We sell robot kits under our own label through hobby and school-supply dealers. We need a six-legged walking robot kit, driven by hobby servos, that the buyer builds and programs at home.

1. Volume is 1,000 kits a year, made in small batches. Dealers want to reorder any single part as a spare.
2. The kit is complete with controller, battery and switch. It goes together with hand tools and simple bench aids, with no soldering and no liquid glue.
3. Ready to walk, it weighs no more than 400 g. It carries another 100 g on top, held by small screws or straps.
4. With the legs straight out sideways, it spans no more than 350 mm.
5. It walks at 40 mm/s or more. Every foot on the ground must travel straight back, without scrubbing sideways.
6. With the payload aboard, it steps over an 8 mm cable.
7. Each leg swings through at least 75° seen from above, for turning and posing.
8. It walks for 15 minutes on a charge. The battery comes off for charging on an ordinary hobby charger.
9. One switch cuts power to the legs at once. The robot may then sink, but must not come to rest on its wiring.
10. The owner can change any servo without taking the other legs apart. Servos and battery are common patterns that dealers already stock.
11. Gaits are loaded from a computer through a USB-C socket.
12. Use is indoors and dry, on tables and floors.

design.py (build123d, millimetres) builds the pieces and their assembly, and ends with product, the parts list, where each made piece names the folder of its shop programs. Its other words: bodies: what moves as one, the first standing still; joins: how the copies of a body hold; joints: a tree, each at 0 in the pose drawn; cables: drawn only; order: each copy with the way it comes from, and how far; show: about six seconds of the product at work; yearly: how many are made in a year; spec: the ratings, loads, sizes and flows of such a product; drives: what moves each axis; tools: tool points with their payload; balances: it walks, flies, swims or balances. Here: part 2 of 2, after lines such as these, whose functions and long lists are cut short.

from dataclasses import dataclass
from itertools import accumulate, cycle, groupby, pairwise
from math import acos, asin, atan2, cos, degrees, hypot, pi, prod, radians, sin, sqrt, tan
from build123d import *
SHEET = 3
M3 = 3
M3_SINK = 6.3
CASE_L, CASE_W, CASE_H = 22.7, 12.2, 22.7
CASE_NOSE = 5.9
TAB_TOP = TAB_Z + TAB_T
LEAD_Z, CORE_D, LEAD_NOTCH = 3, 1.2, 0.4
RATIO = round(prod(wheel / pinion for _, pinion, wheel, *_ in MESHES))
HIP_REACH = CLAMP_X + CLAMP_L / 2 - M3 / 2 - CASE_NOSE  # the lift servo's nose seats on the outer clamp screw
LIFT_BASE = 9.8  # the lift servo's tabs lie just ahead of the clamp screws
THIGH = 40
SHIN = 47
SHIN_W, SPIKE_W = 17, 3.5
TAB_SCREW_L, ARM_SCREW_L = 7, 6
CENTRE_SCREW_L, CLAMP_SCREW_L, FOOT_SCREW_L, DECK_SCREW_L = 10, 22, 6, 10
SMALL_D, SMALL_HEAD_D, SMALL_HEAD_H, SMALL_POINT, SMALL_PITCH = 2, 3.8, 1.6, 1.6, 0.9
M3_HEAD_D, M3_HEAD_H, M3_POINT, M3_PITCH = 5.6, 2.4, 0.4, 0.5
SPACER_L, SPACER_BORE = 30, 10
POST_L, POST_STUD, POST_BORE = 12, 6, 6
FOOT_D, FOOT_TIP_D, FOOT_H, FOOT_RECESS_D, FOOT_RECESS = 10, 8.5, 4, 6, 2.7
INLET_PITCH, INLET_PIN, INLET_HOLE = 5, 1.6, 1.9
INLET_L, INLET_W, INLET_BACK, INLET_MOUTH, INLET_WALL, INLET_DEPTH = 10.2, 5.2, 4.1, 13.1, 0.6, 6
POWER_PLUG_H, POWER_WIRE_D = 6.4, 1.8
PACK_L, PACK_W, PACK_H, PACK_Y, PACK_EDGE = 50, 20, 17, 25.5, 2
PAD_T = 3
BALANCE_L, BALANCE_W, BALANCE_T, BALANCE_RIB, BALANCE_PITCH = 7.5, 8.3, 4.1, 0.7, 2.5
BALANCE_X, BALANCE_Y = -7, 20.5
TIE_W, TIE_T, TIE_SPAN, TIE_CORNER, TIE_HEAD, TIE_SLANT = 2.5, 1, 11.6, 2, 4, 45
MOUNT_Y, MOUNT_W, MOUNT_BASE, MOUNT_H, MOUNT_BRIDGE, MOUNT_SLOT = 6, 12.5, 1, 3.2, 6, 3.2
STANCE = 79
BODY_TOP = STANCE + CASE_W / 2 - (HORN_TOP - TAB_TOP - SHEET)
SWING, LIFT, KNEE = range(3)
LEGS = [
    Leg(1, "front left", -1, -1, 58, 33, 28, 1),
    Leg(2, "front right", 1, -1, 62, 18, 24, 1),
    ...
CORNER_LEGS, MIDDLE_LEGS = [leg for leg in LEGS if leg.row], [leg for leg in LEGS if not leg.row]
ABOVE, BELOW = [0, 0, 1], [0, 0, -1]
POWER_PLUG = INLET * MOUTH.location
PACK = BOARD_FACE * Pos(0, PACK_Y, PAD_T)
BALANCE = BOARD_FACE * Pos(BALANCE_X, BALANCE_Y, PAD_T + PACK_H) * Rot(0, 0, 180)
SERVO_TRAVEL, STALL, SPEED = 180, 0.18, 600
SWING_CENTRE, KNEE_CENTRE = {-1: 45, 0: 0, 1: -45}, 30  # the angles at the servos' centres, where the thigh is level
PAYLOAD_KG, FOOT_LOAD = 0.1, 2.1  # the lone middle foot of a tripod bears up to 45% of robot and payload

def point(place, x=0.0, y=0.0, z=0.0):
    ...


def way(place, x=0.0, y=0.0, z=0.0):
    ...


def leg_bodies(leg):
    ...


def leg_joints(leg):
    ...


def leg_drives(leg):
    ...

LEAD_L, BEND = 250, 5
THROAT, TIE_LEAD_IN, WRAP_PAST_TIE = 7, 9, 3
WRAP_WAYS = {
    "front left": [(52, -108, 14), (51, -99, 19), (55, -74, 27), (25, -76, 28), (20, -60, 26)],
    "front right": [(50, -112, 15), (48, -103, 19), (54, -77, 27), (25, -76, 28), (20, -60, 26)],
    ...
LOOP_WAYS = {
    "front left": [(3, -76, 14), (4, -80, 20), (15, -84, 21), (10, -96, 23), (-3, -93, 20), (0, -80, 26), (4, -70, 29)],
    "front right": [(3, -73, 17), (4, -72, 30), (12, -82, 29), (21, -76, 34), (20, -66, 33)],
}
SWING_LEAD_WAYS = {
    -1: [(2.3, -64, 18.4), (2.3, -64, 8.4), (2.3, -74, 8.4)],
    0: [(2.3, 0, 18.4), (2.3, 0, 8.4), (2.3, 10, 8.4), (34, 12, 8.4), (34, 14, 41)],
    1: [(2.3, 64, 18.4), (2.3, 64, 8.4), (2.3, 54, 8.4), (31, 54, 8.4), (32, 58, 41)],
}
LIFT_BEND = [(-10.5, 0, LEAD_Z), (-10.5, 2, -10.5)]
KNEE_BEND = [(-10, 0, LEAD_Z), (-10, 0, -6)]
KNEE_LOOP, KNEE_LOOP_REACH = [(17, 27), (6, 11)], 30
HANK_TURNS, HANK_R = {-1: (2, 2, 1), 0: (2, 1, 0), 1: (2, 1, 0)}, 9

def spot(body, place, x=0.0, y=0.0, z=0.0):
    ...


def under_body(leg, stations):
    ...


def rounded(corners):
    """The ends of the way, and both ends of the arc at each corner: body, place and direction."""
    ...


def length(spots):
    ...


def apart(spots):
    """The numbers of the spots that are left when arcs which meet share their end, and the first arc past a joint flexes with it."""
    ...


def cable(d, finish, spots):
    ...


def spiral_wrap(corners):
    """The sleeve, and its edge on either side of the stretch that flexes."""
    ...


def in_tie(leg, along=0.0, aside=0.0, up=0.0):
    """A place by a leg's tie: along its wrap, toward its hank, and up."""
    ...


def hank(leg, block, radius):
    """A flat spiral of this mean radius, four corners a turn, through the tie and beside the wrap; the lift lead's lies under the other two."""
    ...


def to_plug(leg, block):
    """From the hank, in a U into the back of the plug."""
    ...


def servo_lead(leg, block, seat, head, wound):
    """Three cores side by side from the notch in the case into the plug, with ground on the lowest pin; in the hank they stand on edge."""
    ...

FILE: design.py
def leg_harness(leg):
    hip, shin = f"{leg.name} hip", f"{leg.name} shin"
    (_, mouth), (_, second), (_, bow), *inner = under_body(leg, WRAP_WAYS[leg.name])
    wrap = [(hip, mouth), (hip, second), (hip, bow), *inner, in_tie(leg, -TIE_LEAD_IN), in_tie(leg)]
    throat = (hip, mouth + (mouth - second).normalized() * THROAT)
    loop = under_body(leg, LOOP_WAYS.get(leg.name, []))
    leaving = lambda body, seat, bend: [spot(body, seat, x, leg.side * y, z) for x, y, z in [(LEAD_NOTCH - CASE_NOSE, 0, LEAD_Z), *bend]]
    knee_loop = lambda reach: [spot(hip, leg.hip_frame, HIP_REACH + out, leg.side * reach, -CASE_W / 2 - down) for out, down in KNEE_LOOP]
    heads = {
        SWING: lambda reach: [*leaving("body", leg.swing_seat, []), *under_body(leg, SWING_LEAD_WAYS[leg.row]), *loop, *wrap[-2:]],
        LIFT: lambda reach: [*leaving(hip, leg.lift_seat, LIFT_BEND), throat, *wrap],
        KNEE: lambda reach: [*leaving(shin, leg.knee_seat, KNEE_BEND), *knee_loop(reach), throat, *wrap],
    }
    runs = []
    for block, seat in enumerate((leg.swing_seat, leg.lift_seat, leg.knee_seat)):
        wound = HANK_TURNS[leg.row][block]
        lay = lambda size: (heads[block](KNEE_LOOP_REACH if wound else size), hank(leg, block, size if wound else HANK_R))
        laid = lambda size: length(rounded([*sum(lay(size), []), *to_plug(leg, block)]))
        size = HANK_R if wound else KNEE_LOOP_REACH  # the hank's radius, or else the loop's reach, takes up the lead's length
        for _ in range(3):
            size += (LEAD_L - laid(size)) / (laid(size + 1) - laid(size))
        runs += servo_lead(leg, block, seat, *lay(size))
    return runs + [run for corners in ([*wrap, in_tie(leg, WRAP_PAST_TIE)], loop) if corners for run in spiral_wrap(corners)]


def battery_lead(pole, colour):
    """From the pack's end, outside the bay, into the back of its plug, with the slack to pull that out"""
    _, back = spot("body", POWER_PLUG, pole * INLET_PITCH / 2, 0, POWER_PLUG_H)
    _, root = spot("body", PACK, PACK_L / 2, PACK_W / 4 + pole * POWER_WIRE_D, PACK_H * (2 + pole / 2) / 3)
    out = back.X + 3 * POWER_WIRE_D + INLET_DEPTH / 2
    return cable(POWER_WIRE_D, f"{colour} rubber", rounded([("body", at) for at in (root, Vector(out, root.Y, root.Z), Vector(out, back.Y, back.Z), back)]))


def balance_lead(pole, colour):
    """From both ends of the pack and the tap between its cells, over the strap, to the plug that lies on it"""
    end, top = BALANCE_X - PACK_L / 2, BALANCE_T / 2
    stations = [(end, top - 2 * BEND), (end - BEND, top - 2 * BEND), (end - BEND, top), (0, top), (BALANCE_L / 2, top)]
    spots = rounded([spot("body", BALANCE, x, pole * BALANCE_PITCH, z) for x, z in stations])
    return cable(CORE_D, f"{colour} rubber", [spots[k] for k in apart(spots)])


# Gait

STRIDE, WALK_HEIGHT = 30, STANCE
STEP_HEIGHT = 20  # twice what the loaded hips and the servos' play let the body sag
FOOT_ASIDE = TAB_TOP + SHEET / 2 - LIFT_BASE
WAVE = (-65, -20)  # thigh and shin of a raised leg


def move(leg, swing, thigh, shin):
    angles = {"swing": swing - leg.swing, "lift": thigh - leg.thigh, "knee": shin - thigh - leg.shin + leg.thigh}
    return {f"{leg.name} {axis}": round(angle, 1) for axis, angle in angles.items()}


def step(leg, forward=0.0, lifted=0.0):
    """Sets a foot this far ahead of its place in the walking stance, on a straight line.
    That place is plumb under the lift axis, which keeps the moment on the hip plate's neck and the swing spline small."""
    foot = Vector(HIP_REACH, FOOT_ASIDE).rotate(Axis.Z, SWING_CENTRE[leg.row]) + Vector(0, forward)
    radius = sqrt(foot.length ** 2 - FOOT_ASIDE ** 2)
    swing = degrees(atan2(foot.Y, foot.X) - atan2(FOOT_ASIDE, radius))
    out, down, spike = radius - HIP_REACH, WALK_HEIGHT - lifted - SPIKE_W / 2, SHIN - SPIKE_W / 2
    span, slope = hypot(out, down), degrees(atan2(down, out))
    corner = lambda near, far: degrees(acos((span ** 2 + near ** 2 - far ** 2) / (2 * span * near)))
    return move(leg, swing, slope - corner(THIGH, spike), slope + corner(spike, THIGH))


def tripod(forward, lifted_set=None):
    """One set of three feet stands ahead by as much as the other stands behind."""
    sets = [(leg, leg.side * (1 if leg.row else -1)) for leg in LEGS]
    return {joint: angle for leg, own in sets for joint, angle in step(leg, own * forward, STEP_HEIGHT * (own == lifted_set)).items()}


GAIT = [tripod(0, 1), tripod(STRIDE / 2), tripod(0, -1), tripod(-STRIDE / 2)]
SHOW = [
    {"move": {joint: angle for leg in LEGS[:2] for joint, angle in move(leg, leg.swing, *WAVE).items()}, "seconds": 0.8},
    {"move": tripod(0), "seconds": 1},
    *[{"move": phase, "seconds": 0.3} for phase in 3 * GAIT],
    {"move": dict.fromkeys(GAIT[0], 0), "seconds": 0.8},
]


# Order of assembly

def put(copies, direction, travel):
    return {"put": copies, "from": direction, "travel": travel}


def leg_steps(leg):
    front, back = way(leg.lift_shaft, z=1), way(leg.lift_shaft, z=-1)
    return [
        {"group": f"{leg.name} shin", "steps": [
            {"put": [leg.one("Shin")]},
            put(leg.servo(KNEE), back, 20),
            put(leg.two("Tab screw", 1), back, 30)]},
        {"group": f"{leg.name} thigh", "steps": [
            {"put": [leg.one("Thigh")]},
            put([leg.one("Horn", LIFT), leg.one("Horn", KNEE)], back, 10),
            put([leg.one("Arm screw", LIFT), leg.one("Arm screw", KNEE)], front, 10),
            put([f"@{leg.name} shin"], back, 15),
            put([leg.one("Flanged screw", 1)], front, 12)]},
        {"group": f"{leg.name} leg", "steps": [
            {"put": [leg.one("Upper hip plate")]},
            put([leg.one("Horn", SWING)], BELOW, 10),
            put([leg.one("Arm screw", SWING)], ABOVE, 10),
            put(leg.two("Clamp screw"), ABOVE, 25),
            put(leg.servo(LIFT), BELOW, 25),
            put([leg.one("Lower hip plate")], BELOW, 15),
            put(leg.two("Clamp nut"), BELOW, 10),
            put([f"@{leg.name} thigh"], front, 40),
            put([leg.one("Flanged screw", 0)], front, 12)]},
        put([f"@{leg.name} leg"], ABOVE, 110),
        put([leg.one("Hub screw")], ABOVE, 12),
    ]


def copies(piece, count):
    return [f"{piece}-{k + 1}" for k in range(count)]


TIES = dict(zip(copies("Cable tie", 4) + copies("Mount tie", 2), CORNER_LEGS + MIDDLE_LEGS))
ORDER = [
    {"put": ["Body plate-1"]},
    *[stage for leg in LEGS for stage in (put(leg.servo(SWING), BELOW, 20), put(leg.two("Tab screw"), BELOW, 30))],
    put(copies("Spacer", 4), BELOW, 30),
    put(copies("Deck screw", 4), ABOVE, 20),
    {"group": "controller", "steps": [
        {"put": ["Controller board-1"]},
        put(copies("Servo header", 2) + ["Battery socket-1", "Power switch-1", "USB socket-1", "Battery pad-1"], ABOVE, 10),
        put(copies("Tie mount", 2), BELOW, 10),
        put(["Battery-1"], ABOVE, 25),
        {"put": ["Battery strap-1"], "in_place": "threaded"},
        put(["Balance plug-1"], ABOVE, 20)]},
    # The six swing leads are laid out of the bay before the controller closes it. No other lead goes in there.
    put(["@controller"], BELOW, 30),
    put(copies("Foot post", 4), BELOW, 20),
    # Each servo has been run to its centre on a tester and unplugged, and its gearing keeps it there.
    # Each horn goes on at the tooth nearest to its centre angle, and the link is held while its centre screw is driven.
    *[stage for leg in LEGS for stage in leg_steps(leg)],
    # With the robot on its back, each leg's leads are wrapped, and what they have to spare is wound into a hank by their free ends.
    *[{"put": [tie], "in_place": "tied"} for tie in TIES],
    put(copies("Rubber foot", 4), BELOW, 10),
    put(copies("Foot screw", 4), BELOW, 15),
    *[put([leg.one("Servo plug", block)], [leg.side, 0, 0], 15) for leg in LEGS for block in (SWING, LIFT, KNEE)],
    put(["Battery plug-1"], [1, 0, 0], 15),
]

SERVO = f"SG90 micro servo 4.8 to 6 V, {STALL} N m, gearing {RATIO}:1, with 5 k potentiometer"
ACRYLIC = {"material": "acrylic", "finish": "black plastic"}
PLATED = {"finish": "zinc steel"}
TIE = {"bought": f"cable tie {TIE_W} x 100, cut off at its head", "material": "PA6", "finish": "black plastic", "grams": 0.2}
product = {
    "name": "Six-legged walking robot kit with 18 micro servos",
    "yearly": 1000,
    "pieces": {
        "Body plate": {"folder": "body_plate", **ACRYLIC},
        "Upper hip plate": {"folder": "upper_hip_plate", **ACRYLIC},
        "Lower hip plate": {"folder": "lower_hip_plate", **ACRYLIC},
        "Thigh": {"folder": "thigh", **ACRYLIC},
        "Shin": {"folder": "shin", **ACRYLIC},
        "Controller board": {"folder": "controller_board", "material": "FR4", "finish": "black plastic"},
        "Servo case": {"bought": SERVO, "material": "PC", "finish": "#1c2fb4 translucent plastic", "grams": 8.6},
        "Servo output": {"bought": SERVO, "material": "acetal (POM)", "finish": "white plastic", "grams": 0.4},
        "Horn": {"bought": "SG90 single-arm horn, 20 teeth", "material": "acetal (POM)", "finish": "white plastic", "grams": 0.25},
        "Tab screw": {"bought": f"TAPPING {SMALL_D}x{TAB_SCREW_L}", **PLATED},
        "Arm screw": {"bought": f"TAPPING {SMALL_D}x{ARM_SCREW_L}", **PLATED},
        "Hub screw": {"bought": f"TAPPING {SMALL_D}x{CENTRE_SCREW_L}", **PLATED},
        "Flanged screw": {"bought": f"flanged pan head tapping screw PWA {SMALL_D}x{CENTRE_SCREW_L}", "material": "cold-heading steel C10C", "grams": 0.35, **PLATED,
                          "threads": [{"male": True, "d": SMALL_D, "pitch": -SMALL_PITCH, "from": [0, 0, 0], "to": [0, 0, -CENTRE_SCREW_L]}]},
        # No longer than this, as the knee servo's tab swings past its tip. A dry nylon patch on its end locks the nut
        "Clamp screw": {"bought": f"ISO7045 M3x{CLAMP_SCREW_L} with nylon locking patch DIN 267-28", **PLATED},
        # The hip plates grip the lift servo by their own spring. The nuts are set by angle, from where the servo stops sliding:
        # an eighth of a turn on the outer screw, a third on the inner one, which is 30 N and 7 MPa.
        "Clamp nut": {"bought": "ISO4032 M3", **PLATED},
        # Nylon, and only finger-tight: about 50 N, which is 3 MPa on the countersink.
        "Deck screw": {"bought": f"nylon countersunk screw ISO 7046 M3 x {DECK_SCREW_L}", "material": "PA6", "finish": "black plastic", "grams": 0.1,
                       "threads": [{"male": True, "d": M3, "pitch": M3_PITCH, "from": [0, 0, (M3 - M3_SINK) / 2], "to": [0, 0, -DECK_SCREW_L]}]},
        "Foot screw": {"bought": f"ISO7045 M3x{FOOT_SCREW_L}", "material": "PA6", "finish": "white plastic"},
        "Foot post": {"bought": f"nylon hexagon spacer M3 x {POST_L}, male and female", "material": "PA6", "finish": "white plastic", "grams": 0.35,
                      "threads": [{"male": True, "d": M3, "pitch": M3_PITCH, "from": [0, 0, 0], "to": [0, 0, POST_STUD]},
                                  {"male": False, "d": M3, "pitch": M3_PITCH, "from": [0, 0, -POST_L], "to": [0, 0, POST_BORE - POST_L]}]},
        "Spacer": {"bought": f"nylon hexagon spacer M3 x {SPACER_L}, tapped at both ends", "material": "PA6", "finish": "black plastic", "grams": 0.7,
                   "threads": [{"male": False, "d": M3, "pitch": M3_PITCH, "from": [0, 0, 0], "to": [0, 0, -SPACER_BORE]},
                               {"male": False, "d": M3, "pitch": M3_PITCH, "from": [0, 0, -SPACER_L], "to": [0, 0, SPACER_BORE - SPACER_L]}]},
        "Servo header": {"bought": "right-angle pin header 3 x 9, 2.54 pitch, 3 A a pin", "material": "brass", "finish": "black plastic", "grams": 2.4},
        "Servo plug": {"bought": "JR servo plug, 3 poles, 3 A, on the servo's lead", "material": "PA6", "finish": "black plastic", "grams": 0.3},
        "Battery socket": {"bought": "XT30PW-M right-angle board connector, 15 A", "material": "brass", "finish": "black plastic", "grams": 0.9},
        "Battery plug": {"bought": "XT30U-F plug, 15 A, on the battery's leads", "material": "PA6", "finish": "black plastic", "grams": 1},
        # The pack's own protection board reads its thermistor and both cells. It is unplugged to be charged, by a 2S balance charger.
        "Battery": {"bought": "lithium polymer battery pack 2S 7.4 V 0.45 Ah 30C with protection board, thermistor and balance lead", "finish": "dark grey plastic", "grams": 31},
        "Balance plug": {"bought": "JST XH plug, 3 poles, 3 A, on the battery's balance lead", "material": "PA6", "finish": "white plastic", "grams": 0.3},
        "Power switch": {"bought": "miniature toggle switch SPDT on-on, right-angle for circuit boards, gold contacts, 20 V 0.4 VA", "material": "brass", "finish": "nickel", "grams": 4.5},
        "USB socket": {"bought": "USB-C socket, right-angle for circuit boards, 16 contacts, USB 2.0", "material": "brass", "finish": "nickel", "grams": 0.8},
        "Rubber foot": {"bought": f"screw-on rubber foot {FOOT_D} x {FOOT_H}, recessed for M3", "material": "rubber", "finish": "light grey rubber", "grams": 0.25},
        "Cable tie": TIE,
        "Mount tie": TIE,
        "Tie mount": {"bought": f"self-adhesive cable tie mount {MOUNT_W} x {MOUNT_W}", "material": "PA6", "finish": "black plastic", "grams": 0.3},
        "Battery pad": {"bought": f"self-adhesive silicone foam pad {PACK_L} x {PACK_W} x {PAD_T}", "material": "foam", "finish": "black rubber", "grams": 0.7},
        "Battery strap": {"bought": "hook-and-loop strap 10 x 120", "material": "fabric", "finish": "black fabric", "grams": 0.6},
    },
    "bodies": {"body": ["Body plate-1"], **{name: held for leg in LEGS for name, held in leg_bodies(leg).items()}},
    "joins": [
        *[[part, "Controller board-1", "solder"] for part in copies("Servo header", 2) + ["Battery socket-1", "Power switch-1", "USB socket-1"]],
        *[[leg.one("Servo plug", block), f"Servo header-{1 if leg.side < 0 else 2}", "press"] for leg in LEGS for block in (SWING, LIFT, KNEE)],
        ["Battery plug-1", "Battery socket-1", "press"],
        *[[part, "Controller board-1", "glue"] for part in ["Battery pad-1", *copies("Tie mount", 2)]],
        *[[tie, leg.anchor(), "tie"] for tie, leg in TIES.items()],
        ["Battery strap-1", "Battery-1", "tie"],
        ["Battery strap-1", "Controller board-1", "tie"],
    ],
    "joints": [joint for leg in LEGS for joint in leg_joints(leg)],
    "drives": [drive for leg in LEGS for drive in leg_drives(leg)],
    "tools": [{"on": "Body plate-1", "at": [0, 0, BODY_TOP], "payload_kg": PAYLOAD_KG}],
    "balances": True,
    # Battery rail: 2S pack, 7.4 V, 13.5 A, by its two leads and the XT30 plug to a 12 A fuse and the transistor that the power switch turns on.
    # With all 18 servos starting at once and the pack down to 6.4 V it carries 11 A. The power switch is the stop: it cuts the servo rails at once.
    # Left and right servo rails: one step-down converter each, 5.1 V, 8 A, for nine servos of 0.1 A on average and 0.65 A stalled, 5.85 A in all.
    # They stay off until the processor starts them, one after the other. It reads each rail's current and the pack's voltage,
    # and cuts both rails after a stall of a second, or at 6.4 V. Each servo has its own resettable fuse that trips below 0.65 A.
    # Logic rail: 3.3 V, 0.1 A on average and 0.5 A in bursts, from the battery rail, or from the USB-C socket by which gaits are loaded.
    # Each servo holds its own motor driver and potentiometer. Its lead (brown ground, red 5 V, orange pulse) ends on the
    # header of its side, channels 1 to 9: front, middle and rear leg in turn, and for each leg swing, lift and knee.
    "cables": [*(run for leg in LEGS for run in leg_harness(leg)), battery_lead(1, "red"), battery_lead(-1, "black"),
               *[balance_lead(pole, colour) for pole, colour in ((-1, "black"), (0, "white"), (1, "red"))]],
    "order": ORDER,
    "show": SHOW,
    # The mass is an estimate, with controller and battery.
    "spec": {"grams": 349, "volts": 7.4, "watts": 11, "run_hours": 0.25,
             "loads": [{"on": leg.one("Shin"), "newtons": FOOT_LOAD, "way": ABOVE, "at": point(leg.shin_frame, SHIN, 0, SHEET / 2)}
                       for leg in LEGS if leg.row == 0]},
}
